Hi. Our warehouse customers can't find night staff to put pallets away, so I want us to build a driverless pallet stacker, about 100 a year. It has to pick up a pallet of up to 1,400 kg (load centre 600 mm from the fork heel), drive off at 1.3 m/s or better and set it on a shelf 2.5 m up, with the lift taking no more than 25 seconds. Most pallets are Euro: 1,200 x 800, taken from the short end, openings 100 high and 227 wide. A good part are the same size but have boards right round the bottom. On the floor they stand with 200 mm between neighbours.

The sites are indoors, dry and flat, with joints and dips of up to 5 mm. Doors are 2.3 m high, and the charging bay takes a truck 2.5 m long, forks included. Keep it under 1,250 kg with its battery, because it's delivered on a tail lift. One charge has to last an eight-hour shift at ten pallets an hour, 50 m each way, and then one person must be able to change the battery without a crane. No wires, magnets or reflectors in the building, please, and pallets should land within 10 mm. It must stop for people, including somebody lying on the floor (ISO 3691-4). Staff also need to take over and walk it by hand, and whatever they steer with must survive a 400 N shove.

We're a steel fabrication and machine shop. Our lathe takes nothing longer than about a metre, and a run this small won't carry press tools or injection moulds.

## Design

**What the brief turns into**

The payload is 1,400 x 9.81 = 13.7 kN, 600 mm ahead of the fork heel. To clear a 2.5 m shelf, the forks' top must reach about 2,650 mm: 100 for the pallet's opening and 50 to lift free. The worst cases are full load at full height, a hard stop, and a shove on the hand control.

**1. Wheels beside the pallet, not under it**

- A counterbalanced truck needs no legs. Put its axle 150 behind the heel and its mass centre 900 behind the heel, well back in the longest body that the bay allows. Balance alone then takes 1,400 x 750 / 750 = 1,400 kg, over the limit.
- Legs under the forks are narrower, but their rollers can't pass a closed bottom board.
- So two legs straddle the pallet, 851 apart. The rollers stand 730 ahead of the heel, so the load centre lies 130 inside the wheelbase of 1,406.
- The rollers take 13.73 x 1,276 / 1,406 = 12.5 kN of payload and about 2.8 kN of truck, or 7.65 kN each. Each leg is a 127 x 76 x 9.5 tube. At the root plate's nose, 740 behind the roller, plain bending gives about 80 MPa; I estimate 110 with local effects.

**2. A mast that passes the door**

- A single mast would stand about 3 m tall. Two nested stages stand 1,976 high when closed, including the rubber buffer.
- Two rams push the inner mast 1,450. Leaf chains over its sheaves double that to 2,900, so the forks' top reaches 2,953.
- One central ram would need a rod of 49 mm and push the battery back. Two rods of 34.9 mm use the space between rails and side plates.
- Chains double the load too: (2 x 1,584 + 123) x 9.81 = 32.3 kN on 1,916 mm² is 168 bar, about 180 with friction. The pack gives 200 bar, with relief at 220.
- At 8 L/min the forks rise 139 mm/s. Each extended rod has a pinned buckling load of 69 kN against 16 kN.
- Trapped oil holds the load, and a burst valve sits at each ram's foot.
- The carriage's rollers are 335 apart and carry about 18 kN each. A shoulder stops the carriage 6 past full lift, with its rollers still in the rails.

**3. Bought forks**

Forged ISO 2328 class 2 arms hook on rolled bars. Measured to the middle of its shank, each sees 6.87 kN x 620 / 26,700 mm³ = 160 MPa. Three times that load gives 480 MPa, against a yield of at least 650. At 40 thick they enter either kind of pallet.

**4. One driven, steered wheel and a sprung castor**

- Turned 90°, the wheel pivots the truck about a point between its rollers. Two fixed drive wheels would need two gearboxes and share their grip badly over floor joints.
- Traction: 4.4 N m x 21 x 0.92 = 85 N m, or 740 N at the tyre. Rolling at 2% needs 490 N laden. The motor's 2,600 rpm gives 1.49 m/s.
- Steering: 6.6 kN on the tyre, friction of 0.6 and a 30 mm arm need 119 N m. The motor, 50:1 reducer and 17:88 gears give 150 steadily and 260 at peak.
- A four-point ball ring carries the unit directly above the wheel. Braking tips it with 2.9 kN x 0.31 m = 0.9 kN m.
- The castor presses with 2.6 kN and yields 10 mm, up to 3.9 kN. A rigid one could lift the drive wheel at a floor joint.

**5. A battery that leaves sideways**

A 24 V, 250 Ah battery of 210 kg lies across the truck on five rollers. One screwed stop comes off, and the battery rolls onto a trolley. The opening weakens the side plate that carries the mast, so its loaded corner has a 30 mm radius.

**6. A hand tiller that doesn't steer the wheel directly**

A linked tiller would swing while the truck drives itself. This one turns an angle sensor and stays upright. A 400 N shove gives 335 N m at its foot; two ball bearings 130 apart take up to 2.9 kN, against static ratings of 10 and 5.8 kN.

**7. Seeing the floor and the people**

- A camera reads the floor's texture, so the building needs no markers.
- The rear safety scanner is dipped 4°, and its beam sinks below 200 mm from about 0.6 m out.
- A second safety scanner looks over the legs, and each fork tip has a sensor.
- A third safety scanner stands low at the rear, on a shelf bent out of the camera's hood. Its level beam, about 110 mm up, covers that first 0.6 m. A miniature scanner would fit more easily, but it isn't safety-rated, and nothing else there sees somebody lying so close.
- The safety controller drops the main contactor, pump and lowering valve, and the spring brake closes.

**8. Leads that move**

The carriage's lead runs over a pulley beside the right-hand sheave. The box harness comes down the left post. The steered motor and the box door have slack loops.

**How the pieces are made**

- Chassis, mast ties and carriage: mostly S355 plate, laser or plasma cut, welded in jigs. The sheaves' and tiller's pin holes are reamed in line after welding.
- Guard and control box: laser-cut, bent sheet. The brake can't bend across the scanner's slot, so a band is welded in below it.
- Rails, legs and ram tubes: sawn stock. The ram rods, 1,751 long, don't fit the lathe, so their lead-in cone is ground.
- Gear case: sand-cast ductile iron with 1.5° of draft and two milled joint faces. Tiller arm, bow and foot cover: sand-cast A356.
- Hood and battery lid: vacuum-formed ABS, drafted. Tiller head housing: nylon powder printing, which needs no mould.
- Pins, shafts, sheaves and ram ends: turned. Steering and spur gears: turned and hobbed.
- Bought: motors, bevel set, ball ring, bearings, forks, chains, power pack, valves, battery, sensors and controllers.

**Assembly and service**

1. Weld and paint the chassis with the outer mast.
2. Fit load rollers, castor and battery rollers.
3. Build the drive unit, shim its bevel mesh, and bolt it under the deck.
4. Fit the rams, then lower in the inner mast with its carriage; add chains and forks.
5. Fit electrics, power pack and battery, then the tiller without its head, the hood, and the tiller's head.
6. Add the posts with the wired box, then the guard.
7. Bleed the rams, calibrate, and test every stop.

For service the hood lifts off past the posts once the tiller is down, and the box door opens 105°.

**Check against the brief**

- 1,400 kg at 600: to be tested. Two places decide it: the carriage's rollers press their tracks with an estimated 800 MPa, and the upper tie welds have the least fatigue margin. The rails' steel and those welds must be proved by sums before release, and so must tipping with the load up, sideways and in a hard stop.
- Shelf at 2.5 m: met, 2,953 at the forks' top against 2,650 needed.
- Lift within 25 s: met on pump delivery, 21 s for the whole travel.
- 1.3 m/s: met by gearing and torque, 1.49 m/s on a level floor.
- Both pallet types: met. The legs leave 25 mm a side, 21 at the roller pins. The forks leave 20 to the outer blocks, and above a bottom board their 40 has 78 of height.
- 200 mm between pallets: met; a leg with its pin head needs 156.
- Door: met, 1,976 parked and 2,081 with the forks at travel height, under 2,300.
- Bay: met, 2,275 long in 2,500.
- Floor dips of 5 mm: to be tested. The castor yields 10 upward, which keeps the drive wheel down, but it can't reach into a dip under itself, so the empty truck may rock there. Its stem needs at least 5 of travel below the present stop, and a spring to suit.
- 1,250 kg: about 1,100 estimated, to be weighed.
- Eight hours: to be tested. Eighty trips at 37 Wh and 0.9 kWh for electronics make 3.9 kWh, against 4.8 at 80% discharge.
- Battery change by one person: to be tested with the trolley, which isn't in the model yet and must meet the rollers' tops, 146 mm up.
- Walked by hand: met, with the tiller's angle sensor, throttle and keypad.
- 400 N shove: to be tested on the cast arm; the swivel's bearings hold, and so does its shaft: 335 N m / 3,470 mm³ = 97 MPa at its neck, under half of mild steel's yield.
- 10 mm placing without markers: to be tested, once the mast's forward lean under a raised load is worked out and the control corrects for it.
- ISO 3691-4: not met as drawn, and to be tested once changed. The brake gives 16 x 21 / 0.115 = 2.9 kN, so a laden truck needs about 0.95 m from full speed, plus its roll before the brake bites. That is near the tyre's grip when driving forks first, so scanner fields follow measured distances. The unscreened mast is the weak spot: before release, fixed screens between the driver and the mast must keep hands out of its rails, chains and sheaves, yet let the battery lid swing open. Their place has to be worked out, because the lid passes less than 4 mm from the chains as it opens, and the hood lifts off between the posts. The model lacks these screens.
- 100 a year without press tools or injection moulds: met. Nothing turned is longer than a metre.

design.py (build123d, millimetres) builds the pieces and their assembly, and ends with product, the parts list, where each made piece names the folder of its shop programs. Part 1 of 6:

FILE: design.py
"""Driverless straddle stacker, 1,400 kg. z up, +y toward the fork tips, y = 0 at the fork heel, x = 0 on the centre plane."""
import functools
import math

from build123d import *


# Stock plate
T2, T2_3, T3, T5, T6, T8, T10, T13, T16, T19, T25, T32 = 1.9, 2.28, 3.04, 4.76, 6.35, 7.94, 9.53, 12.7, 15.88, 19.05, 25.4, 31.75

# Metric threads: pitch, tap drill, clearance hole
PITCH = {3: 0.5, 4: 0.7, 5: 0.8, 6: 1, 8: 1.25, 10: 1.5, 12: 1.75, 14: 1.5}
CORE = {3: 2.5, 4: 3.3, 5: 4.2, 6: 5, 8: 6.8, 10: 8.5, 12: 10.2, 14: 12.5}
FINE = {8: 1, 16: 1.5, 20: 1, 25: 1.5}
CLEAR = {3: 3.4, 4: 4.5, 5: 5.5, 6: 6.6, 8: 9, 10: 11, 12: 13.5}
CLINCH = {4: (5.4, 7.9), 5: (6.4, 8.7)}  # self-clinching nuts: hole and body
KEYWAYS = {14: (5, 9.3), 15: (5, 9.8), 20: (6, 12.8), 30: (8, 18.3)}  # DIN 6885: width, and reach from the axis
SIDES = (-1, 1)
UP, DOWN, FORE, AFT, RIGHT, LEFT = (0, 0, 1), (0, 0, -1), (0, 1, 0), (0, -1, 0), (1, 0, 0), (-1, 0, 0)

# Chassis
HALF = 400
INSIDE = HALF - T8
GROUND_GAP = 35
SIDE_FRONT, SIDE_REAR, SIDE_FRONT_TOP, SIDE_CORNER = -157, -660, 761, 150
TOP_SLOPE = 13
BAY_Y, BAY_Z = (-515, -217), (143, 712)  # the battery rolls out sideways through this opening
BAY_CORNER = 30  # its lower front corner carries the mast's moment to the legs
BULKHEAD_Y, BULKHEAD_Z, BULKHEAD_STEP = -522, (60, 872), 740
BULKHEAD_REAR = BULKHEAD_Y - T8
BAY_WALL_Y, BAY_WALL_TOP = -249, 790
DECK_TOP = 345
DECK_UNDER = DECK_TOP - T19
SKIRT_CORNER_Y, SKIRT_BOW, SKIRT_RADIUS, SKIRT_NOSE_RADIUS = -818, 5, 125, 600
SKIRT_NOSE_Y = SKIRT_CORNER_Y - HALF * math.tan(math.radians(SKIRT_BOW))
FOOT_TOP = GROUND_GAP + T19
FOOT_Y = (-249, -100)

# Outriggers and legs: each roller carries 7.65 kN at the rated load, which gives about 110 MPa in the leg and 115 at the welds of its root
RIGGER_FRONT, RIGGER_KNEE, RIGGER_UNDER, RIGGER_HEEL = -191, -365, 20, 50
GUSSET_TOP = 690
LEG_W, LEG_H, LEG_WALL, LEG_CORNER, LEG_UNDER = 127, 76.2, 9.53, 16, 26
ROOT_X, ROOT_RAMP = HALF + T25, (-150, -10)  # a thick plate joins each leg to the mast's box and the side plate; its nose stays behind the forks' heels
LEG_X, CHEEK_X = ROOT_X + LEG_W / 2, ROOT_X + LEG_W
RIGGER_OUT = CHEEK_X + T10
LEG_Y = (RIGGER_KNEE + T13, 640)
LEG_TIP = 820
ROLLER_Y, ROLLER_D, ROLLER_W, ROLLER_AXLE = 730, 100, 90, 25
ROLLER_SPACER = (LEG_W - 2 * T6 - ROLLER_W) / 2 - 0.3
BATTERY_L, BATTERY_W, BATTERY_H, BATTERY_Y = 770, 250, 550, -381.5
BED_D, BED_L, BED_PITCH, BED_FLAT, BED_SCREW = 32, 190, 160, 10, 110  # the battery stands on five rollers
BED_X, BED_Z = [k * BED_PITCH for k in range(-2, 3)], BAY_Z[0] - T8 - BED_FLAT / 2
BED_SCREWS = [(x, BATTERY_Y + s * BED_SCREW) for x in BED_X for s in SIDES]
BATTERY_Z = BED_Z + BED_D / 2
STRIP_L, STRIP_Z, KEEPER_GAP = 760, (190, 640), 4  # two strips guide the battery and two keep it down
STOP_SCREWS = [(440, -245), (440, -376)]

# Mast: heights with the forks right down
STROKE, RAISED = 1450, 105  # the forks rise twice as far
RAIL_DEPTH, RAIL_FLANGE, RAIL_WALL = 101.6, 44.45, 12.7
RAIL_REAR = -205
RAIL_Y = RAIL_REAR + RAIL_DEPTH / 2
OUTER_X, RAIL_STEP = 335, 47.2
INNER_X = OUTER_X - RAIL_STEP
CARRIAGE_X = INNER_X - RAIL_STEP
OUTER_TOP, INNER_Z = 1890, (60, 1905)  # the inner rails run on through the top tie
MAST_ROLLERS, CARRIAGE_ROLLERS = (100, 405), (100, 435)  # at the rated load they press 710 and 800 MPa into their tracks
OVERRUN = 6  # so far past full lift the carriage meets the top tie, with its rollers still wholly in the rails
GUIDE_D, GUIDE_W, GUIDE_BORE, STUB_COLLAR, STUB_SPIGOT = 75.7, 30, 30, 1.5, 40
STUB_SHOULDER, STUB_BEVEL = 3, 8  # each stub is welded from behind, all round the bevel of its spigot; in the inner rails that weld is dressed flush with the web
# Both mast frames are welded on jigs and straightened until their webs run parallel within 0.5. A shim pack of 0 to 5 behind each roller
# then sets 0.5 of side play at the tightest place, which takes up 5 either way on a frame's width, and later its wear
SHIM_PACK = 2.5
TIE_Y, TIE_Z = -249, (1724, 1789)
TOP_TIE_REAR, TOP_TIE_FRONT, TOP_TIE_BAY = -355, -112, (220, -255)
LOWER_TIE_TOP = 130
LOWER_TIE_SCREWS = [(s * (INNER_X - 25), z) for s in SIDES for z in (74, 96)]
CHAIN_PITCH, CHAIN_T, LEAF_T, LEAF_X, OUTER_LEAF_X = 15.875, 15, 2.44, (-5, 0, 5), (-7.5, -2.5, 2.5, 7.5)  # ISO 4347 LH1034 (BL534): pitch, plate depth and thickness, and the plates of an inner and an outer link
SHEAVE_TREAD = 80  # five pitches, to ISO 4347
CHAIN_X, SHEAVE_Y, SHEAVE_Z, SHEAVE_PITCH_R, SHEAVE_W, SHEAVE_PIN = 280, -272.5, 1846, (SHEAVE_TREAD + CHAIN_T) / 2, 30, 20
SHEAVE_RIM = SHEAVE_PITCH_R + 2.5
CHAIN_FRONT, CHAIN_REAR = SHEAVE_Y + SHEAVE_PITCH_R, SHEAVE_Y - SHEAVE_PITCH_R
GRIP_HOLE, CARRIAGE_GRIP_Z, LEAD_TAB_Z = 14, 152, 1740  # the carriage's lead is gripped on both sides of its pulley
LUG_GAP = SHEAVE_W / 2 + 0.2
LUG_SPAN = 2 * (LUG_GAP + T13)
PULLEY_W = 12
PULLEY_X = CHAIN_X + LUG_SPAN / 2 + 0.5 + PULLEY_W / 2
ANCHOR_D, ANCHOR_SHANK, ANCHOR_SLOT, ANCHOR_PIN_Z = 22, 78, 2.7, 27
ANCHOR_HEAD, ANCHOR_SLOT_DEPTH = ANCHOR_PIN_Z + CHAIN_T / 2, CHAIN_T + 1.5  # the teeth reach past the pin as far as a chain plate does, and clear the next link by 0.9
ANCHOR_PROUD, ANCHOR_NUT = 30, 10.8  # each anchor takes up 19 of its chain's wear
BUFFER_AT, WIRE_AT = (312, -318), (-228, -298)

# Rams
RAM_X, RAM_TUBE, RAM_WALL, ROD_D = 366, 50.8, 4.76, 34.925
RAM_BORE = RAM_TUBE - 2 * RAM_WALL
RAM_BASE_H, RAM_SPIGOT, RAM_PORT_Z, VALVE_L = 60, 10, 38, 56
RAM_TUBE_Z = (FOOT_TOP + RAM_BASE_H, 1806)
NECK_H, NECK_SOCKET, NECK_D, GLAND_THREAD, GLAND_SEAT, GLAND_DEPTH = 62, 10, 60, 50, 45, 38
NECK_TOP = RAM_TUBE_Z[1] - NECK_SOCKET + NECK_H
GLAND_GROOVE, BACK_UP_T = (-33, -28.2), 1.4  # the groove takes the O-ring, and a back-up ring on its dry side
BACK_UP_BORE, BACK_UP_SCARF = 41, (0.4, 30)  # width and slope of its cut
GUIDE_H = 30
ROD_FOOT = RAM_TUBE_Z[0] + RAM_SPIGOT + GUIDE_H
STOP_TUBE = (38.1, 1.5)
STOP_TUBE_L = NECK_TOP - GLAND_DEPTH - STROKE - ROD_FOOT
COLLAR_Z = 1775
ROD_LEAD_IN = (5, 30)  # length and angle of the ground cone that opens the seals

# Carriage and forks: ISO 2328 class 2B, heights with the forks right down
FORK_L, FORK_W, FORK_T, FORK_TOP, FORK_ACROSS = 1150, 100, 40, 53, 560
FORK_X = (FORK_ACROSS - FORK_W) / 2
FORK_TIP, FORK_TAPER, TIP_LEAD_IN = 16, 600, (80, 25)
TIP_POCKET, TIP_ROOF, FORK_BORE = (20, 100), 5, 11  # a pocket under the tip takes the sensor and its plug; the bore passes the lead's M8 plugs, 10 across
TIP_SENSOR, TIP_RECESS, TIP_SOCKET, TIP_SCREWS = (16, 34, 10), 3, 9, [(0, -9), (0, -25)]  # from the sensor's face
BAR_Z = (FORK_TOP - FORK_T + 152, FORK_TOP - FORK_T + 152 + 407)
LIP_T, LIP_H, LIP_FLANK, NOTCH, REMOVAL_SLOT, HOOK_H = 16, 13, 20, (16, 10), 95, 26
NOTCH_X = [k * FORK_X / 5 for k in range(-7, 8)]
LATCH_Y, LATCH_THREAD = -FORK_T - 9, 16
BAR_H, BAR_END, BAR_END_DEPTH = 162, 18, 16
FORK_STOPS = [(s * (HALF - 14), -BAR_H / 2) for s in SIDES]  # screw heads on the face of each bar stop the forks 5 past the last notch, to ISO 3691-1
BAR_REAR = -FORK_T - T32
CHAIN_LUG_Z = 200
PALLET_EYE_Z, SPLITTER_RISE, SPLITTER_PITCH = FORK_TOP + 20, 100, 70  # the beam meets a carried pallet's deck and a standing one's middle block
LOAD_SCANNER_Y = -142  # it looks over the legs and under the raised forks
PALLET_Y, PALLET_L, PALLET_W, PALLET_OPEN, PALLET_H, LOAD_H = 20, 1200, 800, 100, 144, 513

# Drive unit, about its steering axis with the gear case toward +x
DRIVE_AT = (-215, -676)
WHEEL_R, WHEEL_W = 115, 70
SPUR_MODULE, SPUR_TEETH, SPUR_W, BEVEL_RATIO = 2, (17, 51), 20, 7
GEAR_BORE, MOTOR_SHAFT = 20, 14
COUNTER_X = SPUR_MODULE * sum(SPUR_TEETH) / 2
SPUR_Z = 250
CASE_FACE, CASE_TOP, CASE_REGISTER, CASE_FLANGE, POT_UNDER, POT_FLOOR = 39, 278, 144, 176, 234, 241
NECK_FOOT, NECK_HEAD = (58, 160), 63  # the neck is as wide as the spur pot, (radius, z) and radius: 100 MPa at most when the laden truck brakes
COUNTER_SEAT_Z, COUNTER_SEAT = 189, 47
PINION_TAPER, PINION_CUPS = (GEAR_BORE, COUNTER_SEAT, 15.25), (205, 225)  # two 30204 back to back: bore, outside, width; the backs of their cups
WHEEL_TAPER, WHEEL_CUPS = (35, 62, 18), (40, 48)  # two 32007 back to back, from the wheel's middle
SHIM_T, PINION_NUT_H = 1, 6  # the shims are chosen to set the bevel mesh
CROWN_Z = (WHEEL_CUPS[1] + WHEEL_TAPER[2] + SHIM_T, 103)
CASE_GROOVE, CASE_CLIP_T, REGISTER_DEPTH = (49.5, 1.85), 1.75, 10  # DIN 472: the groove's diameter and width, and the ring
CASE_GROOVE_Z = (PINION_CUPS[0] + CASE_CLIP_T - CASE_GROOVE[1], PINION_CUPS[1] - CASE_CLIP_T)
STEER_MODULE, STEER_TEETH, STEER_W = 3, (17, 88), 22
LID_TOP = CASE_TOP + STEER_W
RING_BORE, RING_RACE, RING_OUTSIDE, RING_PILOT_H = 176, 226, 270, 3
PINION_BEARING = 20  # degrees from +x, where the steering motor stands
MOTOR_SPIGOT, MOTOR_FLANGE, MOTOR_TOP, BRAKE_H = 45, 12, 540, 45
CROWN_KEY, BRAKE_KEY = (8, 11, (CROWN_Z[0] + 1, CROWN_Z[0] + 33)), (5, 4.5, (MOTOR_TOP + 4, MOTOR_TOP + 18))  # width, floor of its seat, ends; the crown wheel has two
BACKLASH = 0.06  # of the module
CASTER_AT, CASTER_R, CASTER_TRAIL, CASTER_H = (270, -655), 70, 40, 186
CASTER_TRAVEL, CASTER_FLANGE = (0, 10), 10  # preloaded against its stop, it yields to a rise in the floor and to the drive tyre's wear
CASTER_SPRING = (10, 60, 6, 127, 108)  # wire, outside, active coils, free and fitted length: 2.6 kN of preload, 3.9 kN right in
CASTER_SCREWS = [(s * 52, t * 40) for s in SIDES for t in SIDES]


def ring(count, radius, start=0.0, about=(0, 0)):
    """Points evenly spaced on a circle."""
    return [(about[0] + radius * math.cos(a), about[1] + radius * math.sin(a)) for a in (math.radians(start + k * 360 / count) for k in range(count))]


def corners(width, height, about=(0, 0)):
    """The four points of a rectangular hole pattern."""
    return [(about[0] + s * width / 2, about[1] + t * height / 2) for s in SIDES for t in SIDES]


CASE_SCREWS = [(COUNTER_X + 28, s * 61) for s in SIDES] + [(COUNTER_X - 28, s * 61) for s in SIDES] + [(-26, s * 28) for s in SIDES]
CASE_DOWELS = [(COUNTER_X, s * 64) for s in SIDES]
CARRIER_SCREWS = ring(6, 80)
WHEEL_SCREWS = ring(5, 42, 90)
MOTOR_SCREWS = ring(4, 76, 45)
BRAKE_SCREWS = ring(3, 45, 30)
ENCODER_SCREWS, HUB_SCREW_Z = ring(2, 34, 60), 28
INNER_RACE_SCREWS = ring(8, 99, 22.5)
OUTER_RACE_SCREWS, RING_DOWELS = ring(8, 126, 22.5), ring(2, 126, 90)
# The steering gear on its case, and the ball ring under the deck, each sit on a round dowel and a diamond pin;
# that pin is pressed home with its lands facing across the line to its dowel
CASE_DIAMOND, RING_DIAMOND = (6.02, 5.95), (8.02, 7.8)  # the shank, p6 so that it cannot turn, and the head over its lands; all their holes are reamed H7
DOWEL_DEPTH, DIAMOND_SHANK, DIAMOND_L, DIAMOND_LAND, DIAMOND_LEAD_IN = 12, 11, 22, 1.6, 1
WHEEL_SENSOR_BEARING, WHEEL_SENSOR_PILOT, WHEEL_SENSOR_SCREWS = 145, 12, ring(2, 35, 90)  # a second pinion on the steering gear tells the safety PLC where the wheel points
PINION_AT, WHEEL_SENSOR_AT = (ring(1, STEER_MODULE * sum(STEER_TEETH) / 2, bearing, DRIVE_AT)[0] for bearing in (PINION_BEARING, WHEEL_SENSOR_BEARING))
GEARMOTOR_PILOT, GEARMOTOR_SCREWS = 50, ring(4, 43, 45)

# Hood and battery lid
COVER_WALL, COVER_BUSH, TRIM_GAP = 3.5, 9, 0.3
HOOD_HALF, HOOD_FRONT, HOOD_SHOULDER, HOOD_DRAFT = 390, -531, (790, 80), 2.6
HOOD_PROFILE = [(-847, 320), (-847, 376), (-755, 382), (-751, 640), (-728, 866), (-470, 884)]  # (y, z) on the centre plane
HOOD_RADII = [20, 26, 900, 135]
HOOD_CORNER, HOOD_BOW = (95, 130), (2, 5)  # plan radius and bow of the rear, above and at the ledge
NICHE_R, NICHE_TOP = 100, 645
SCOOP_AT, SCOOP_FLOOR, SCOOP_R, SCOOP_LONG = (-190, 700), -716, 36, 62
GAUGE_X, HOOD_KEY_X = -165, -226
ISOLATOR_AT, ISOLATOR_Z, ISOLATOR_HOLE = (0, -594), 864, 62  # it stands on a bracket, and the hood lifts off over its knob
HOOD_SCREWS = [(s * 190, -800) for s in SIDES]
HOOD_POST, HOOD_NOTCH = 15.875, (350, -585)  # its front corners are cut away, so that it lifts past the posts' ribs and the harness
SHOULDER_Z, HARNESS_PORT = (808, 866), (371, -556)
LID_HALF, LID_REAR, LID_CROWN, LID_DRAFT, LID_FRONT = 389, -515, 877, 3, BAY_WALL_Y - 3
HINGE_X, HINGE_Z, HINGE_L, HINGE_LEAF, HINGE_DROP, LID_OPEN = 185, 885, 110, 6, 27, 100
HINGE_SCREWS = [(s * HINGE_X + t * 11, HINGE_Z - HINGE_DROP) for s in SIDES for t in SIDES]
LEAF_SCREWS = [(t * 35, 30) for t in SIDES]  # along the hinge, and down the slope from its axis
FINGER_D, FINGER_HOLES = 32, [(s * 290, 170) for s in SIDES]  # they also vent the cells

# Tiller
TILLER_Y, NOSE_W, NOSE_REAR = -803, 132, -928
STOP_PIN, STOP_PIN_HOLE = 12, 11.98
NOSE_TOP = DECK_TOP + T25
NOSE_SCREWS = corners(100, 40)
TABLE_Z, TABLE_R, STOP_R = NOSE_TOP + 5, 88, 52
TABLE_TOP = TABLE_Z + T16
UPPER_BEARING, LOWER_BEARING, SWIVEL_SPREAD = (35, 62, 14), (25, 47, 12), 130  # 6007 and 6005: bore, outside, width
HOUSING_D, HOUSING_HEAD, SPINDLE_SPIGOT, SPINDLE_BORE, SPINDLE_TAIL = 63, (74, 22), 40, 12, 18
SEAT_CLOSURE = 0.05  # the upper seat is bored F7, and closes to a push fit as the housing's head is pressed into the nose
UPPER_BEARING_Z = DECK_TOP + HOUSING_HEAD[1] - UPPER_BEARING[2]
LOWER_BEARING_Z = UPPER_BEARING_Z - SWIVEL_SPREAD
HOUSING_FOOT = LOWER_BEARING_Z - 5
ANGLE_SENSOR_H, ANGLE_HUB_L, ANGLE_SCREWS = 20, 28, ring(2, (HOUSING_D + LOWER_BEARING[1]) / 4)
SPINDLE_END = HOUSING_FOOT - ANGLE_HUB_L - 2
PIVOT = (-71, 445)  # (y from the swivel axis, z)
ARM_W, PIVOT_D, TILLER_DROP = 80, 16, 80
PIVOT_WASHER = 1  # chosen to leave the arm 0.1 of float each way
PIVOT_SPAN = ARM_W + 1 + 2 * (PIVOT_WASHER + 0.1)  # between the cheeks
HEEL_R, HEEL_BOSS, HEEL_W = 42, 11, 36
HEEL = (PIVOT[0] + HEEL_R * math.cos(math.radians(TILLER_DROP / 2)), PIVOT[1] - HEEL_R * math.sin(math.radians(TILLER_DROP / 2)))
STRUT_PIN, STRUT_EYE, PIN_HEAD, FLAG_D = 10, (18, 10), 4, 20  # the heel pin's head is the steel flag of the tilt switches
STRUT_TOP, STRUT_X = (HEEL[0] + 10, 590), (HEEL_W + STRUT_EYE[1]) / 2 + 0.1
POST_THROAT = -14  # the heel swings clear of it
TILT_R, TILT_GAP, TILT_SWITCH_L, SWITCH_POST_X = 48, 1, 22, 27  # two switches see the flag, upright and right down, at half of their assured range
TILT_FACE = -HEEL_W / 2 - PIN_HEAD - TILT_GAP
TILT_SWITCHES = [ring(1, TILT_R, s * TILLER_DROP / 2, PIVOT)[0] for s in SIDES]
SWIVEL_BRAKES, SWIVEL_BRAKE_L = [(s * 20, -58) for s in SIDES], 32  # 3 N m of drag on the nose
HEAD_LEAN, HEAD_ROOT = 10, (0, 965)
ARM_ROWS = [(-71, 445, -4, 80, 54), (-78, 545, -1, 82, 56), (-72, 660, 6, 82, 55), (-51, 790, 13, 80, 52), (-22, 885, 15, 78, 48), (0, 965, HEAD_LEAN, 76, 46)]  # y, z, lean, width, depth
ARM_WALL = 6
ARM_WINDOWS = [(-75, 484, 30), (-62, 735, 24)]  # y, z, diameter
BOW_T, GRIP_Z, HORN_X, HORN_W, GRIP_BAR = 44, 190, 189, 30, 15.875
GRIP_SCREW_X = HORN_X + HORN_W / 2 - 1
THROTTLE_D, THROTTLE_BORE, THROTTLE_TURN, THROTTLE_DEPTH, HEAD_HALF = 22, 16.4, 30, 30, 24
THROTTLE_SCREWS = [(s * 14, -21) for s in SIDES]  # across, and up from the grips
KEYPAD_Z, KEYPAD_SCREWS = 124, ring(2, 36)
BOW_DIP, SADDLE_TOP, SADDLE_SCREWS = 88, 120, [(-116, 0), (116, 0)]
TONGUE_SCREWS = [(0, -12), (0, -30)]
DOME_TOP, DOME_WALL, DOME_SCREWS = 630, 4.5, [(-77, 0), (0, 77), (77, 0)]

# Scanner guard and camera hood
GUARD_Z, SLOT_Z = (180, 355), (215, 272)
GUARD_PLAN = [(HALF + T3, -560), (HALF + T3, -850), (285, -1035), (45, -1125)]
GUARD_SCREWS = [(-590, 315), (-590, 220), (-806, 270)]
SCANNER_Y, CAMERA_Y = -1070, -965
SCANNER_DIP, TONGUE_ROOT = 4, -1052  # its beam sinks below 200 from 0.62 m out; the low scanner watches the floor nearer than that and to both sides
SCANNER_SCREWS, CAMERA_SCREWS = corners(60, 0)[::2], corners(100, 0)[::2]
SHROUD_HALF, SHROUD_FRONT, SHROUD_UNDER = 175, -1040, 45
SHROUD_SCREWS = [(s * 120, SHROUD_FRONT + 18) for s in SIDES]
BACK_LUG_H = 30
BACK_SCREWS = [(s * 220, GUARD_Z[0] + T3 + BACK_LUG_H / 2) for s in SIDES]
SKIRT_PORT, LOW_SCANNER_Y, LOW_PORT, GUARD_BACK_GAP = (90, 235), SHROUD_FRONT - 43, (64, SHROUD_FRONT - 16), 8.5
GUARD_DRAIN = (220, -980)

# Posts and control box
POST_SCREWS = [(-563, 759), (-563, 674), (-563, 534), (-612, 534)]
POST_FRONT, POST_REAR = -375, -579
POST_WAIST, RIB_W, RIB_FOOT = -557, 19, 890  # at full lock the tiller's horns pass the waist 25 clear, at any tilt
BOX_BACK, BOX_FRONT, BOX_Z, BOX_CHAMFER = -378, -603, (1287, 1683), 21
COVER_HALF, COVER_GAP, BOX_LIP = HALF - 5, 1.5, POST_REAR + 1  # the door clears the posts and the roof, and shuts against the lip of the floor
COVER_Z, PANEL_Z = (1325, BOX_Z[1] - T2_3 - COVER_GAP), (1386, 1528)
CONTROL_Z = sum(PANEL_Z) / 2
BUTTON_HOLE = 22.3  # IEC 60947-5-1 panel hole
FRONT_STOP_X, START_X, RESET_X, MODE_X, KEY_X = -240, -130, 130, 185, 240
SCREEN_CUT = (186, 122)
SCREEN_CLIPS = [(x, s) for s in SIDES for x in (-60, 60)]
PANEL_STUDS = corners(680, 94, (0, CONTROL_Z))
SIDE_LAMP, SIDE_STOP, SIDE_BUTTONS, VENT_AT = (-492, 1622), (-412, 1512), [(-399, 1455), (-399, 1401)], (-496, 1503)
VENT_SCREWS = corners(72, 72)
COVER_SCREWS = [(-557, 1358), (-557, 1646)]  # the door hangs on two hinges on the left post; two screws in the right one reach into its edge and keep it shut
COVER_HINGE_L, COVER_LEAF, COVER_LEAF_SCREWS, DOOR_OPEN = 48, 4.5, (17, 33), 105
KNUCKLE_D, HINGE_LUG = 12, 14
KNUCKLE = (-COVER_HALF - KNUCKLE_D / 2 - 0.5, POST_REAR - KNUCKLE_D / 2 - 0.5)
DOOR_BLOCK = (24, 76, 24)  # a plug block on the panel's two left studs gathers the door's leads
BRACKET_Y, BRACKET_PITCH, BRACKET_HOLE = -462, 110, 19
BEACON_AT = (-350, -495)
AERIAL_AT = (-280, -472)  # a flat aerial on the roof, beside the beacon
PLATE_Y = BOX_BACK - 8
PLATE_SCREWS = corners(630, 300, (0, 1490))
SHELF_AT, SHELF_TOP, SHELF_FLAT, SHELF_EDGE = (300, -500), 1818, (180, 215), (52, 28)  # the edges' length and fall
STAND_X, STAND_W, STAND_Y = 254, 80, -478
STAND_SCREWS = [(STAND_X + s * 24, STAND_Y + 27) for s in SIDES]
SOUNDER_AT = (345, -520)
SOUNDER_SCREWS = ring(2, 36, 90, SOUNDER_AT)
ROOF_PORTS = [(325, -450), (200, -410)]
FLOOR_PORT, GLAND_TAB_Z, HARNESS_GLAND = (-345, -533), 1199, 25
DIN_Z, DIN_SCREWS = 1395, (-20, 290, -290)
COMPUTER_AT, BOARD_AT, BOARD_SIZE = (-185, 1570), (120, 1575), (100, 70)
BOARD_PLUGS = {"supply": (-28, -28), "signals": (-43, 0), "beacon": (-26, 28), "left lamp": (-8, 28), "right lamp": (10, 28), "voice": (43, 14), "sounder": (43, -4)}
COMPUTER_SCREWS, BOARD_SCREWS = corners(214, 100), corners(90, 60)
PLATE_NUTS = corners(214, 100, COMPUTER_AT) + [(x, DIN_Z) for x in DIN_SCREWS]

# Drive bay electrics, (x, z) on the bulkhead
SINK_X, SINK_Z = (-365, 60), (570, 805)
SINK_SCREWS = [(x, z) for x in (SINK_X[0] + 15, SINK_X[1] - 15) for z in (SINK_Z[0] + 15, SINK_Z[1] - 12)]
SINK_Y = BULKHEAD_REAR - T6
INVERTER_AT, STEER_DRIVE_AT, CONTACTOR_AT, FUSE_AT, HORN_AT, JUNCTION_AT = (-245, 735), (-85, 745), (15, 735), (5, 645), (-95, 630), (-265, 612)
INVERTER_SCREWS, STEER_DRIVE_SCREWS, CONTACTOR_SCREWS = corners(160, 90), ring(2, 48), ring(2, 33, 90)
FUSE_SCREWS, HORN_SCREWS, JUNCTION_SCREWS = ring(2, 44), [(0, -44)], ring(2, 56)
PLUG_AT, PACK_AT = (-114, 810), (275, 570)  # the plug lies on the battery's side, under the lid
SOCKET_L, PLUG_L, PLUG_W, PLUG_T = 108, 75, 70, 33
PLUG_SCREWS, PACK_SCREWS = ring(2, 14, 90), ring(2, 41)
PACK_DEPTH, SLACK_PORT, SLACK_SWITCH_L = 128, (-35, 0), 48  # empty forks keep 25 bar in the rams, and the inner mast alone 6
PORT, BATTERY_PORT_D, BATTERY_PORT = 30, 44, (120, 800)
BULKHEAD_PORTS, DECK_PORTS = [(40, 97), (110, 97)], [(110, -590), (60, -650)]  # scanner lead and hose; hose and sensor leads
TEE_AT, TEE_SCREWS = (110, -330), ring(2, 12, 0, (0, 10))


# ---------------------------------------------------------------- sketches and features

def outline(*points):
    """A closed sketch through (u, v) corners; (u, v, r) rounds that corner."""
    spots, marks = [Vector(p[0], p[1]) for p in points], []
    for k, point in enumerate(points):
        here = spots[k]
        back, on = (spots[k - 1] - here).normalized(), (spots[(k + 1) % len(spots)] - here).normalized()
        if len(point) < 3 or not point[2]:
            marks.append((here, None, here))
            continue
        half = math.radians(back.get_angle(on)) / 2
        reach, rise = point[2] / math.tan(half), point[2] / math.sin(half) - point[2]
        marks.append((here + back * reach, here + (back + on).normalized() * rise, here + on * reach))
    with BuildSketch() as sketch:
        with BuildLine():
            for (start, middle, end), following in zip(marks, marks[1:] + marks[:1]):
                if middle is not None:
                    ThreePointArc(start, middle, end)
                if (following[0] - end).length > 1e-4:
                    Line(end, following[0])
        make_face()
    return sketch.sketch


def oblong(u, v, radius=0):
    """A rectangle between the limits u and v."""
    return outline((u[0], v[0], radius), (u[1], v[0], radius), (u[1], v[1], radius), (u[0], v[1], radius))


def mirrored(half):
    """A half outline on the +u side, completed on the other."""
    return half + [(-p[0], *p[1:]) for p in half[::-1] if p[0]]


def inset(path, by):
    """An open path moved to its left."""
    spots = [Vector(p[0], p[1]) for p in path]
    lefts = [Vector(0, 0, 1).cross((b - a).normalized()) for a, b in zip(spots, spots[1:])]
    moved = [p + (m + n) * (by / (1 + m.dot(n))) for p, m, n in zip(spots, lefts[:1] + lefts, lefts + lefts[-1:])]
    return [(p.X, p.Y) for p in moved]


def folded(path, thickness, radius):
    """The section of sheet that lies left of a path which turns left; radius is inside, one or one for each bend."""
    radii = [0, *(radius if isinstance(radius, list) else [radius] * (len(path) - 2)), 0]
    outside = [(*p, r and r + thickness) for p, r in zip(path, radii)]
    return outline(*outside, *[(*p, r) for p, r in zip(inset(path, thickness), radii)][::-1])


def hull(circles):
    """The outline stretched round circles (u, v, r) that are listed anticlockwise."""
    ways = []
    for (u0, v0, r0), (u1, v1, r1) in zip(circles, circles[1:] + circles[:1]):
        ways.append(math.atan2(v1 - v0, u1 - u0) - math.acos((r0 - r1) / math.hypot(u1 - u0, v1 - v0)))
    rim = lambda c, a: (c[0] + c[2] * math.cos(a), c[1] + c[2] * math.sin(a))
    with BuildSketch() as sketch:
        with BuildLine():
            for k, circle in enumerate(circles):
                sweep_angle = (ways[k] - ways[k - 1]) % math.tau
                ThreePointArc(rim(circle, ways[k - 1]), rim(circle, ways[k - 1] + sweep_angle / 2), rim(circle, ways[k]))
                Line(rim(circle, ways[k]), rim(circles[(k + 1) % len(circles)], ways[k]))
        make_face()
    return sketch.sketch


def involute(module, teeth):
    """A 20 degree spur gear's outline, with a tooth on +x."""
    pitch, pressure = module * teeth / 2, math.radians(20)
    base, tip, root = pitch * math.cos(pressure), pitch + module, pitch - 1.25 * module
    roll = lambda r: math.tan(math.acos(min(base / r, 1))) - math.acos(min(base / r, 1))
    half = lambda r: (math.pi / 2 - BACKLASH) / teeth + roll(pitch) - roll(r)
    knee, spot = root + 0.25 * module, lambda r, a: (r * math.cos(a), r * math.sin(a))
    low = max(base, knee)
    waist = (half(low) * low + 0.1 * (low - knee)) / knee
    fillet_marks = [(r, (waist * knee + more * module) / r) for r, more in ((knee, 0), (root + 0.09 * module, 0.085), (root, 0.27))]
    foot = fillet_marks[-1][1]
    with BuildSketch() as sketch:
        with BuildLine():
            for a in (k * math.tau / teeth for k in range(teeth)):
                for s in SIDES:
                    ThreePointArc(*[spot(r, a + s * half(r)) for r in (low, (low + tip) / 2, tip)])
                    ThreePointArc(*[spot(r, a + s * turn) for r, turn in fillet_marks])
                    if low > knee:
                        Line(spot(low, a + s * half(low)), spot(knee, a + s * waist))
                ThreePointArc(spot(tip, a - half(tip)), spot(tip, a), spot(tip, a + half(tip)))
                Line(spot(root, a + foot), spot(root, a + math.tau / teeth - foot))
        make_face()
    return sketch.sketch


def slab(sketch, start, end, on=Plane.XY, mode=Mode.ADD):
    """Extrudes a sketch on a plane, between two offsets from it."""
    extrude(on.offset(start) * sketch, end - start, dir=on.z_dir, mode=mode)


def block(x, y, z, radius=0, mode=Mode.ADD):
    slab(oblong(x, y, radius), *z, mode=mode)


def boss(diameter, z, points=((0, 0),), on=Plane.XY, mode=Mode.ADD):
    """Cylinders on a plane, between the offsets z."""
    with Locations(*[on.location * Pos(*p[:2], sum(z) / 2) for p in points]):
        Cylinder(diameter / 2, abs(z[1] - z[0]), mode=mode)


def hexagon(across, z, on=Plane.XY, mode=Mode.ADD):
    slab(outline(*ring(6, across / math.sqrt(3))), *z, on=on, mode=mode)


def turned(*profile, on=Plane.XY, mode=Mode.ADD):
    """Revolves (r, z) corners about the plane's normal."""
    revolve(on * (Plane.XZ * outline(*profile)), Axis(on.origin, on.z_dir), mode=mode)


def drafted(low, high, half):
    """Keeps what lies between two heights that close in by 1.5 degrees from a parting on y = 0."""
    less = half * tan(1.5)
    slab(outline(*mirrored([(0, low), (half, low + less), (half, high - less), (0, high)])), -300, 300, Plane.YZ, Mode.INTERSECT)


def holes(diameter, points=((0, 0),), on=Plane.XY, z=(-2500, 2500)):
    boss(diameter, z, points, on, Mode.SUBTRACT)


def tapped(size, depth, points, on):
    """Blind tapped holes into the face on; the drill goes three pitches deeper."""
    r, deep = CORE[size] / 2, depth + 3 * PITCH[size]
    for p in points:
        turned((0, 0), (size / 2, 0), (size / 2, -depth), (r, -depth), (r, -deep), (0, -deep - 0.6 * r), on=Plane(on.location * Pos(*p)), mode=Mode.SUBTRACT)


def countersunk(size, points, on):
    """Clearance holes with the seat of an ISO 10642 head."""
    holes(CLEAR[size], points, on)
    for p in points:
        turned((0, 0), (1.12 * size, 0), (0, -1.12 * size), on=Plane(on.location * Pos(*p)), mode=Mode.SUBTRACT)


def bore(diameter, z):
    """A seat with a lead-in at both ends."""
    r = diameter / 2
    turned((0, z[0]), (r + 0.5, z[0]), (r, z[0] + 0.5), (r, z[1] - 0.5), (r + 0.5, z[1]), (0, z[1]), mode=Mode.SUBTRACT)


def keyed_bore(diameter, z, twin=False):
    """A seat with its DIN 6885 keyway on +x, and a twin on -x."""
    width, reach = KEYWAYS[diameter]
    bore(diameter, z)
    block((-reach if twin else 0, reach), (-width / 2, width / 2), z, mode=Mode.SUBTRACT)


def key_seat(width, floor, z, side=1):
    """A DIN 6885 round-ended seat in a shaft, on that side of x."""
    slab(oblong((-width / 2, width / 2), z, width / 2), *sorted((side * floor, side * (floor + 20))), Plane.YZ, Mode.SUBTRACT)


def face_at(origin, normal=UP, x=None):
    return Plane(origin=origin, z_dir=normal, x_dir=x or (FORE if abs(normal[0]) > 0.9 else RIGHT))


def seat(origin, normal=UP, x=None):
    """The place of a piece whose z points along normal."""
    return face_at(origin, normal, x).location


def lengthwise(x, thickness, side):
    """The place of a plate drawn in (y, z) that lies from x outward on that side."""
    return Plane.YZ.offset(x if side > 0 else -x - thickness).location


def crosswise(y, thickness=0, side=1):
    """The place of a plate drawn in (x, z) that lies from y aft; turned over for the left side."""
    return seat((0, y, 0), AFT) if side > 0 else seat((0, y - thickness, 0), FORE, LEFT)


def level(z, thickness=0, side=1):
    """The place of a plate drawn in (x, y) that lies from z up; turned over for the left side."""
    return Pos(0, 0, z) if side > 0 else seat((0, 0, z + thickness), DOWN, LEFT)


def shifted(points, by):
    return [(p[0] + by[0], p[1] + by[1]) for p in points]


def spun(points, degrees):
    c, s = math.cos(math.radians(degrees)), math.sin(math.radians(degrees))
    return [(c * p[0] - s * p[1], s * p[0] + c * p[1]) for p in points]


def tan(degrees):
    return math.tan(math.radians(degrees))


# ---------------------------------------------------------------- chassis

def make_side_plate():
    with BuildPart() as part:
        rear_top = SIDE_FRONT_TOP + (SIDE_FRONT - SIDE_REAR) * tan(TOP_SLOPE)
        slab(outline((SIDE_FRONT, GROUND_GAP), (SIDE_FRONT, SIDE_FRONT_TOP, 6), (SIDE_REAR, rear_top, SIDE_CORNER), (SIDE_REAR, DECK_TOP),
                     (BULKHEAD_REAR, DECK_TOP), (BULKHEAD_REAR, GROUND_GAP)), 0, T8)
        slab(outline((BAY_Y[0], BAY_Z[0], 8), (BAY_Y[1], BAY_Z[0], BAY_CORNER), (BAY_Y[1], BAY_Z[1], 8), (BAY_Y[0], BAY_Z[1], 8)), 0, T8, mode=Mode.SUBTRACT)
        holes(8, POST_SCREWS)
    return part.part


def make_bulkhead():
    with BuildPart() as part:
        low, top = BULKHEAD_Z
        slab(outline(*mirrored([(INSIDE, low), (INSIDE, BULKHEAD_STEP), (INSIDE - 20, BULKHEAD_STEP, 5), (INSIDE - 20, top - 50, 20), (INSIDE - 70, top, 20)])), 0, T8)
        holes(PORT, BULKHEAD_PORTS)
        holes(BATTERY_PORT_D, [BATTERY_PORT])
        holes(6, SINK_SCREWS + shifted(PLUG_SCREWS, PLUG_AT))
        holes(CLEAR[10], shifted(PACK_SCREWS, PACK_AT))
        holes(CLEAR[5], HINGE_SCREWS)
    return part.part


def make_battery_floor():
    with BuildPart() as part:
        block((-INSIDE, INSIDE), (BULKHEAD_Y, BAY_WALL_Y), (0, T8))
        holes(20, [(s * 250, BATTERY_Y) for s in SIDES])
        holes(6, shifted(TEE_SCREWS, TEE_AT) + BED_SCREWS)
        for x in BED_X:
            block((x - BED_D / 2 - 1, x + BED_D / 2 + 1), (BATTERY_Y - BED_L / 2 - 4, BATTERY_Y + BED_L / 2 + 4), (0, T8), 4, Mode.SUBTRACT)
    return part.part


def make_bay_wall():
    with BuildPart() as part:
        slab(outline(*mirrored([(INSIDE, BAY_Z[0]), (INSIDE, BAY_WALL_TOP - 12), (INSIDE - 58, BAY_WALL_TOP)])), 0, T5)
    return part.part


def make_battery_guide():  # its mitred ends lead the battery in
    with BuildPart() as part:
        slab(outline(*mirrored([(STRIP_L / 2 + T13 / 2, -T13 / 2), (STRIP_L / 2 - T13 / 2, T13 / 2)])), -T32 / 2, T32 / 2)
    return part.part


def make_bed_axle():
    with BuildPart() as part:
        boss(BED_FLAT, (-BED_SCREW + 9, BED_SCREW - 9))
        for s in SIDES:
            block((-9, 9), (-BED_FLAT / 2, BED_FLAT / 2), sorted((s * (BED_L / 2 + 0.3), s * (BED_SCREW + 10))))
        holes(CLEAR[6], ring(2, BED_SCREW, 90), Plane.XZ)
    return part.part


def skirt_path():
    return [(-HALF, BULKHEAD_REAR), (-HALF, SKIRT_CORNER_Y), (0, SKIRT_NOSE_Y), (HALF, SKIRT_CORNER_Y), (HALF, BULKHEAD_REAR)]


def skirt_plan(inward=0.0):
    """The plan of the drive bay, that far inside the skirt's outer face."""
    radii = [0, SKIRT_RADIUS - inward, SKIRT_NOSE_RADIUS - inward, SKIRT_RADIUS - inward, 0]
    return outline(*[(*p, r) for p, r in zip(inset(skirt_path(), inward), radii)])


def skirt_plane(x, z):
    """A place on the skirt's rear, looking out of it."""
    bow = math.copysign(tan(SKIRT_BOW), x)
    return face_at((x, SKIRT_NOSE_Y + x * bow, z), (bow, -1, 0), (1, bow, 0))


def skirt_port_plane():
    return skirt_plane(*SKIRT_PORT)


def make_skirt():
    with BuildPart() as part:
        slab(folded(skirt_path(), T8, [SKIRT_RADIUS - T8, SKIRT_NOSE_RADIUS - T8, SKIRT_RADIUS - T8]), GROUND_GAP, DECK_TOP)
        holes(8, GUARD_SCREWS[:2], Plane.YZ)
        holes(PORT, on=skirt_port_plane(), z=(-20, 20))  # scanner and camera leads
    return part.part


def make_deck():  # carries the drive unit, the caster and the tiller
    with BuildPart() as part:
        slab(skirt_plan(T8), 0, T19)
        holes(216, [DRIVE_AT])
        holes(CLEAR[8], shifted(spun(OUTER_RACE_SCREWS, PINION_BEARING), DRIVE_AT) + shifted(NOSE_SCREWS, (0, TILLER_Y)))
        holes(GEARMOTOR_PILOT, [PINION_AT])
        holes(8, shifted(spun(RING_DOWELS, PINION_BEARING), DRIVE_AT))  # with the pilot, these fix the steering mesh
        holes(10, shifted(CASTER_SCREWS, CASTER_AT))
        holes(6, shifted(spun(GEARMOTOR_SCREWS, PINION_BEARING), PINION_AT))
        holes(HOUSING_D + 0.5, [(0, TILLER_Y)])
        holes(WHEEL_SENSOR_PILOT, [WHEEL_SENSOR_AT])
        tapped(4, 9, [(x, -y) for x, y in shifted(spun(WHEEL_SENSOR_SCREWS, WHEEL_SENSOR_BEARING), WHEEL_SENSOR_AT)], face_at((0, 0, 0), DOWN))
        holes(PORT, DECK_PORTS)
    return part.part


def make_front_post():
    with BuildPart() as part:
        block((OUTER_X - 28, INSIDE), (FOOT_TOP, SIDE_FRONT_TOP - 6), (0, T13))
        holes(32, [(RAM_X, FOOT_TOP + RAM_PORT_Z)])  # passes the burst valve and its socket spanner
    return part.part


def make_mast_foot():
    with BuildPart() as part:
        slab(outline(*mirrored([(INSIDE, FOOT_Y[0]), (INSIDE, SIDE_FRONT), (HALF, SIDE_FRONT), (HALF, FOOT_Y[1])])), 0, T19)
        holes(CLEAR[10], [(s * RAM_X, RAIL_Y) for s in SIDES])
        holes(CLEAR[5], shifted(SCANNER_SCREWS, (0, LOAD_SCANNER_Y)))
    return part.part


def make_outrigger_cheek():
    with BuildPart() as part:
        slab(outline((RIGGER_FRONT, RIGGER_UNDER, 5), (RIGGER_FRONT, BAY_Z[0]), (BULKHEAD_Y, BAY_Z[0]), (BULKHEAD_Y, RIGGER_HEEL), (RIGGER_KNEE, RIGGER_UNDER, 200)), 0, T10)
    return part.part

def make_gusset():
    with BuildPart() as part:
        slab(outline((HALF, GROUND_GAP), (RIGGER_OUT, RIGGER_HEEL), (RIGGER_OUT, BAY_Z[0] + 15, 30), (HALF + 14, GUSSET_TOP, 8), (HALF, GUSSET_TOP)), 0, T8)
    return part.part


def make_outrigger_top():
    with BuildPart() as part:
        block((HALF, CHEEK_X), (BULKHEAD_Y, RIGGER_FRONT), (0, T8))
        holes(8, STOP_SCREWS)
    return part.part


def make_leg_root():  # welded all round to side plate, ram guard and mast foot, and along the leg's two inner corners
    with BuildPart() as part:
        top, (crest, nose) = BAY_Z[0] - T8, ROOT_RAMP
        slab(outline((BULKHEAD_Y, GROUND_GAP), (FOOT_Y[1], GROUND_GAP), (nose, LEG_UNDER + LEG_CORNER + 8, 10), (nose, LEG_UNDER + LEG_H - LEG_CORNER - 8, 10), (crest, top, 100), (BULKHEAD_Y, top)), 0, T25)
    return part.part


def make_outrigger_rib():  # closes the leg's end
    with BuildPart() as part:
        block((ROOT_X, CHEEK_X), (LEG_UNDER, BAY_Z[0] - T8), (0, T13))
    return part.part


def make_outrigger_front():  # sits on the leg like a saddle
    with BuildPart() as part:
        block((ROOT_X, CHEEK_X), (LEG_UNDER + LEG_H - 4, BAY_Z[0] - T8), (0, T13))
        block((ROOT_X, CHEEK_X), (0, LEG_UNDER + LEG_H), (0, T13), LEG_CORNER, Mode.SUBTRACT)
    return part.part


def make_leg():
    with BuildPart() as part:
        with BuildSketch():
            RectangleRounded(LEG_W, LEG_H, LEG_CORNER)
            RectangleRounded(LEG_W - 2 * LEG_WALL, LEG_H - 2 * LEG_WALL, LEG_CORNER - LEG_WALL, mode=Mode.SUBTRACT)
        extrude(amount=LEG_Y[1] - LEG_Y[0])
    return part.part


def make_leg_nose():
    with BuildPart() as part:
        half, centre = LEG_W / 2, LEG_TIP - LEG_W / 2 - ROLLER_Y
        with BuildSketch():
            for r, mode in ((half, Mode.ADD), (half - T6, Mode.SUBTRACT)):
                add(outline((r, LEG_Y[1] - ROLLER_Y), (r, centre + r, r), (-r, centre + r, r), (-r, LEG_Y[1] - ROLLER_Y)), mode=mode)
        extrude(amount=LEG_H)
        holes(ROLLER_AXLE, [(0, ROLLER_D / 2 - LEG_UNDER)], Plane.YZ)
    return part.part


def make_pin(diameter, grip, head, groove):
    """A headed pin, from its head at z = 0 through the grip, with a DIN 471 groove beyond it."""
    with BuildPart() as part:
        r, end = diameter / 2 - 0.02, grip + 0.2
        turned((0, -4), (head / 2 - 0.8, -4), (head / 2, -3.2), (head / 2, 0), (r, 0), (r, end), (groove / 2, end), (groove / 2, end + 1.3), (r, end + 1.3),
               (r, end + 3), (r - 0.8, end + 3.8), (0, end + 3.8))
    return part.part


def make_roller_axle():
    return make_pin(ROLLER_AXLE, LEG_W, 31, 23.9)


def make_spacer(bore, outside, length):
    with BuildPart() as part:
        a, b = bore / 2, outside / 2
        turned((a, 0.4), (a + 0.4, 0), (b - 0.4, 0), (b, 0.4), (b, length - 0.4), (b - 0.4, length), (a + 0.4, length), (a, length - 0.4))
    return part.part


def make_roller_spacer():
    return make_spacer(25.2, 31.4, ROLLER_SPACER)


def make_load_roller():
    with BuildPart() as part:
        w, r = ROLLER_W / 2, ROLLER_D / 2
        bore = 25.99  # N7 for a 6205
        turned((bore, -w), (r, -w, 4), (r, w, 4), (bore, w), (bore, w - 15), (23, w - 15), (23, 15 - w), (bore, 15 - w))
    return part.part


def make_battery_stop():
    with BuildPart() as part:
        (x, front), (_, rear), toe = *STOP_SCREWS, BATTERY_L / 2 + 1
        slab(outline((toe, rear - 16, 4), (x + 16, rear - 16, 4), (x + 16, front + 18, 4), (HALF, front + 18, 4), (HALF, BAY_WALL_Y - 12, 4), (toe, BAY_WALL_Y - 12, 4)), 0, T13)
        holes(CLEAR[8], STOP_SCREWS)
    return part.part


def make_battery():
    with BuildPart() as part:
        x, y = (-BATTERY_L / 2, BATTERY_L / 2), (-BATTERY_W / 2, BATTERY_W / 2)
        block(x, y, (0, BATTERY_H), 6)
        block((x[0] + 12, x[1] - 12), (y[0] + 6, y[1] - 6), (BATTERY_H - 30, BATTERY_H), mode=Mode.SUBTRACT)
        boss(30, (BATTERY_H - 30, BATTERY_H - 14), [(-341 + 62 * k, 40) for k in range(12)])  # filler caps of the twelve cells
        boss(24, (BATTERY_H - 30, BATTERY_H - 8), [(341, -60), (-341, -60)])
        for s in SIDES:
            end = Plane.YZ.offset(s * BATTERY_L / 2)
            holes(40, [(0, BATTERY_H - 25)], end, (-13, 13))
            holes(14, corners(64, 44, (-8, 430)), end, (-4, 4))
    return part.part


# ---------------------------------------------------------------- mast

def rail(length):
    """Mast channel with its back on x = 0, open toward -x."""
    with BuildPart() as part:
        block((-RAIL_FLANGE, 0), (-RAIL_DEPTH / 2, RAIL_DEPTH / 2), (0, length))
        block((-RAIL_FLANGE, -RAIL_WALL), (RAIL_WALL - RAIL_DEPTH / 2, RAIL_DEPTH / 2 - RAIL_WALL), (0, length), mode=Mode.SUBTRACT)
    return part.part


def make_outer_rail():
    return rail(OUTER_TOP - FOOT_TOP)


def make_inner_rail(side):
    with BuildPart() as part:
        add(rail(INNER_Z[1] + T25 - INNER_Z[0]))
        holes(STUB_SPIGOT, [(0, z - INNER_Z[0]) for z in MAST_ROLLERS], Plane.YZ)
        holes(10, [(x - INNER_X, z - INNER_Z[0]) for x, z in LOWER_TIE_SCREWS[2:]], Plane.XZ, (0, side * RAIL_DEPTH))
    return part.part


def make_left_inner_rail():
    return make_inner_rail(-1)


def make_right_inner_rail():
    return make_inner_rail(1)


def make_roller_stub():
    with BuildPart() as part:
        r, spigot, end = GUIDE_BORE / 2 + 0.005, STUB_SPIGOT / 2 - 0.05, STUB_COLLAR + SHIM_PACK + GUIDE_W - 3
        collar = STUB_SPIGOT / 2 + STUB_SHOULDER
        turned((0, -RAIL_WALL), (spigot - STUB_BEVEL, -RAIL_WALL), (spigot, STUB_BEVEL - RAIL_WALL), (spigot, 0), (collar, 0), (collar, STUB_COLLAR),
               (r, STUB_COLLAR), (r, end - 1), (r - 1, end), (0, end))
    return part.part


def make_guide_roller():
    with BuildPart() as part:
        r = GUIDE_D / 2
        turned((GUIDE_BORE / 2, 0), (21, 0), (21, 1), (r, 1, 1), (r, GUIDE_W, 1), (GUIDE_BORE / 2, GUIDE_W))
    return part.part


def make_tie_bar():
    with BuildPart() as part:
        block((-OUTER_X, OUTER_X), TIE_Z, (0, T16))
        holes(5, ring(2, 36, 0, (WIRE_AT[0] + 22, sum(TIE_Z) / 2)))
    return part.part


def make_tie_arm():
    with BuildPart() as part:
        block((TIE_Y, RAIL_REAR), TIE_Z, (0, T13))
    return part.part


def make_lifting_eye():
    with BuildPart() as part:
        slab(hull([(0, 44, 42), (-44, 0, 6), (44, 0, 6)]), 0, T16)
        block((-60, 60), (-10, 0), (0, T16), mode=Mode.SUBTRACT)
        holes(50, [(0, 44)])
    return part.part


def make_anchor_lug():
    with BuildPart() as part:
        slab(outline((-19, TIE_Y - T16 - CHAIN_REAR), (-19, -19, 12), (19, -19, 12), (19, TIE_Y - T16 - CHAIN_REAR)), 0, T25)
        holes(CLEAR[12])
    return part.part


def make_lead_tab():
    with BuildPart() as part:
        root = TIE_Y - T16 - CHAIN_REAR
        slab(outline((-12, root), (-12, -12, 8), (12, -12, 8), (12, root)), 0, T13)
        holes(GRIP_HOLE)
    return part.part


def make_cable_grip():
    with BuildPart() as part:
        turned((0, -15), (GRIP_HOLE / 2, -15), (GRIP_HOLE / 2, 4), (8, 4), (8, 18, 4), (0, 18))
        hexagon(17, (0, 4))
        holes(5)
    return part.part


def make_ram_collar():
    with BuildPart() as part:
        r = RAM_TUBE / 2 + 9
        slab(outline((OUTER_X - RAM_X, -r), (r, -r, r), (r, r, r), (OUTER_X - RAM_X, r)), 0, T10)
        holes(RAM_TUBE + 0.7)
        block((-r, 0), (-RAM_TUBE / 2 - 0.35, RAM_TUBE / 2 + 0.35), (0, T10), mode=Mode.SUBTRACT)  # the rail closes it
    return part.part


def make_ram_guard():  # with rail, front post and side plate it makes a closed box round the ram
    with BuildPart() as part:
        slab(folded([(HALF, SIDE_FRONT), (HALF, -112), (OUTER_X, -112)], T8, 15), FOOT_TOP, SIDE_FRONT_TOP - 6)
    return part.part


def make_top_tie():
    with BuildPart() as part:
        slab(outline(*mirrored([(OUTER_X, TOP_TIE_REAR, 20), (INSIDE, -200, 40), (INSIDE, TOP_TIE_FRONT, 25), (INNER_X, TOP_TIE_FRONT), (INNER_X, RAIL_REAR),
                                (TOP_TIE_BAY[0], RAIL_REAR, 6), (*TOP_TIE_BAY, 40)])), 0, T25)
        holes(8, [(s * INNER_X, RAIL_REAR) for s in SIDES])  # relief for the rail's corner
        countersunk(12, [(s * RAM_X, RAIL_Y) for s in SIDES], Plane.XY.offset(T25))
        tapped(8, 13, [BUFFER_AT], Plane.XY.offset(T25))
        tapped(5, 10, [(WIRE_AT[0], -WIRE_AT[1])], face_at((0, 0, 0), DOWN))
    return part.part


def make_lower_tie():  # also the carriage's lower stop
    with BuildPart() as part:
        block((-INNER_X, INNER_X), (INNER_Z[0], LOWER_TIE_TOP), (0, T13), 3)
        block((-16, 16), (INNER_Z[0] - 10, INNER_Z[0] + 14), (0, T13), 7, Mode.SUBTRACT)  # passes the scanner's lead
        holes(CLEAR[10], LOWER_TIE_SCREWS)
    return part.part


def make_sheave_lug():
    with BuildPart() as part:
        high = INNER_Z[1] - SHEAVE_Z
        slab(outline((-38, high), (-26, -26, 22), (26, -26, 22), (38, high)), 0, T13)
        holes(SHEAVE_PIN)
    return part.part


def make_sheave():
    with BuildPart() as part:
        w, tread, rim = SHEAVE_W / 2 - 0.5, SHEAVE_TREAD / 2, SHEAVE_RIM
        turned((21.5, -w), (rim - 0.5, -w), (rim, 0.5 - w), (rim, -11), (tread, -11), (tread, 11), (rim, 11), (rim, w - 0.5), (rim - 0.5, w), (21.5, w), (20.985, w - 0.5), (20.985, 0.5 - w))
    return part.part


def make_sheave_pin():
    return make_pin(SHEAVE_PIN, LUG_SPAN, 25, 19)


def make_pulley_pin():
    return make_pin(SHEAVE_PIN, LUG_SPAN + PULLEY_W + 0.8, 25, 19)


def make_cable_pulley():  # takes the lead of the fork sensors to the carriage
    with BuildPart() as part:
        w, tread, rim, bore = PULLEY_W / 2, SHEAVE_PITCH_R - 2.5, SHEAVE_RIM, SHEAVE_PIN / 2 + 0.05
        turned((bore + 0.5, -w), (rim, -w), (rim, -3.5), (tread, -3.5), (tread, 3.5), (rim, 3.5), (rim, w), (bore + 0.5, w), (bore, w - 0.5), (bore, 0.5 - w))
    return part.part


def make_pulley_guard():
    with BuildPart() as part:
        slab(folded([(PULLEY_X - 13, CHAIN_REAR - 21), (PULLEY_X + 26, CHAIN_REAR - 21), (PULLEY_X + 26, CHAIN_REAR + 33)], T3, 4), -180, 0)
    return part.part


def make_buffer():
    with BuildPart() as part:
        turned((0, -10), (4, -10), (4, 0), (22, 0), (21, 46, 9), (0, 46))
    return part.part


def anchor_section():
    r = ANCHOR_D / 2
    return [(0, -ANCHOR_SHANK), (4.8, -ANCHOR_SHANK), (6, 1.2 - ANCHOR_SHANK), (6, 0), (r, 0), (r, ANCHOR_HEAD - 1), (r - 1, ANCHOR_HEAD), (0, ANCHOR_HEAD)]


def make_chain_anchor():  # a comb: its pin is sheared in six planes
    with BuildPart() as part:
        turned(*anchor_section())
        for x in LEAF_X:
            block((x - ANCHOR_SLOT / 2, x + ANCHOR_SLOT / 2), (-ANCHOR_D, ANCHOR_D), (ANCHOR_HEAD - ANCHOR_SLOT_DEPTH, ANCHOR_HEAD), mode=Mode.SUBTRACT)
        holes(6, [(0, ANCHOR_PIN_Z)], Plane.YZ)
    return part.part
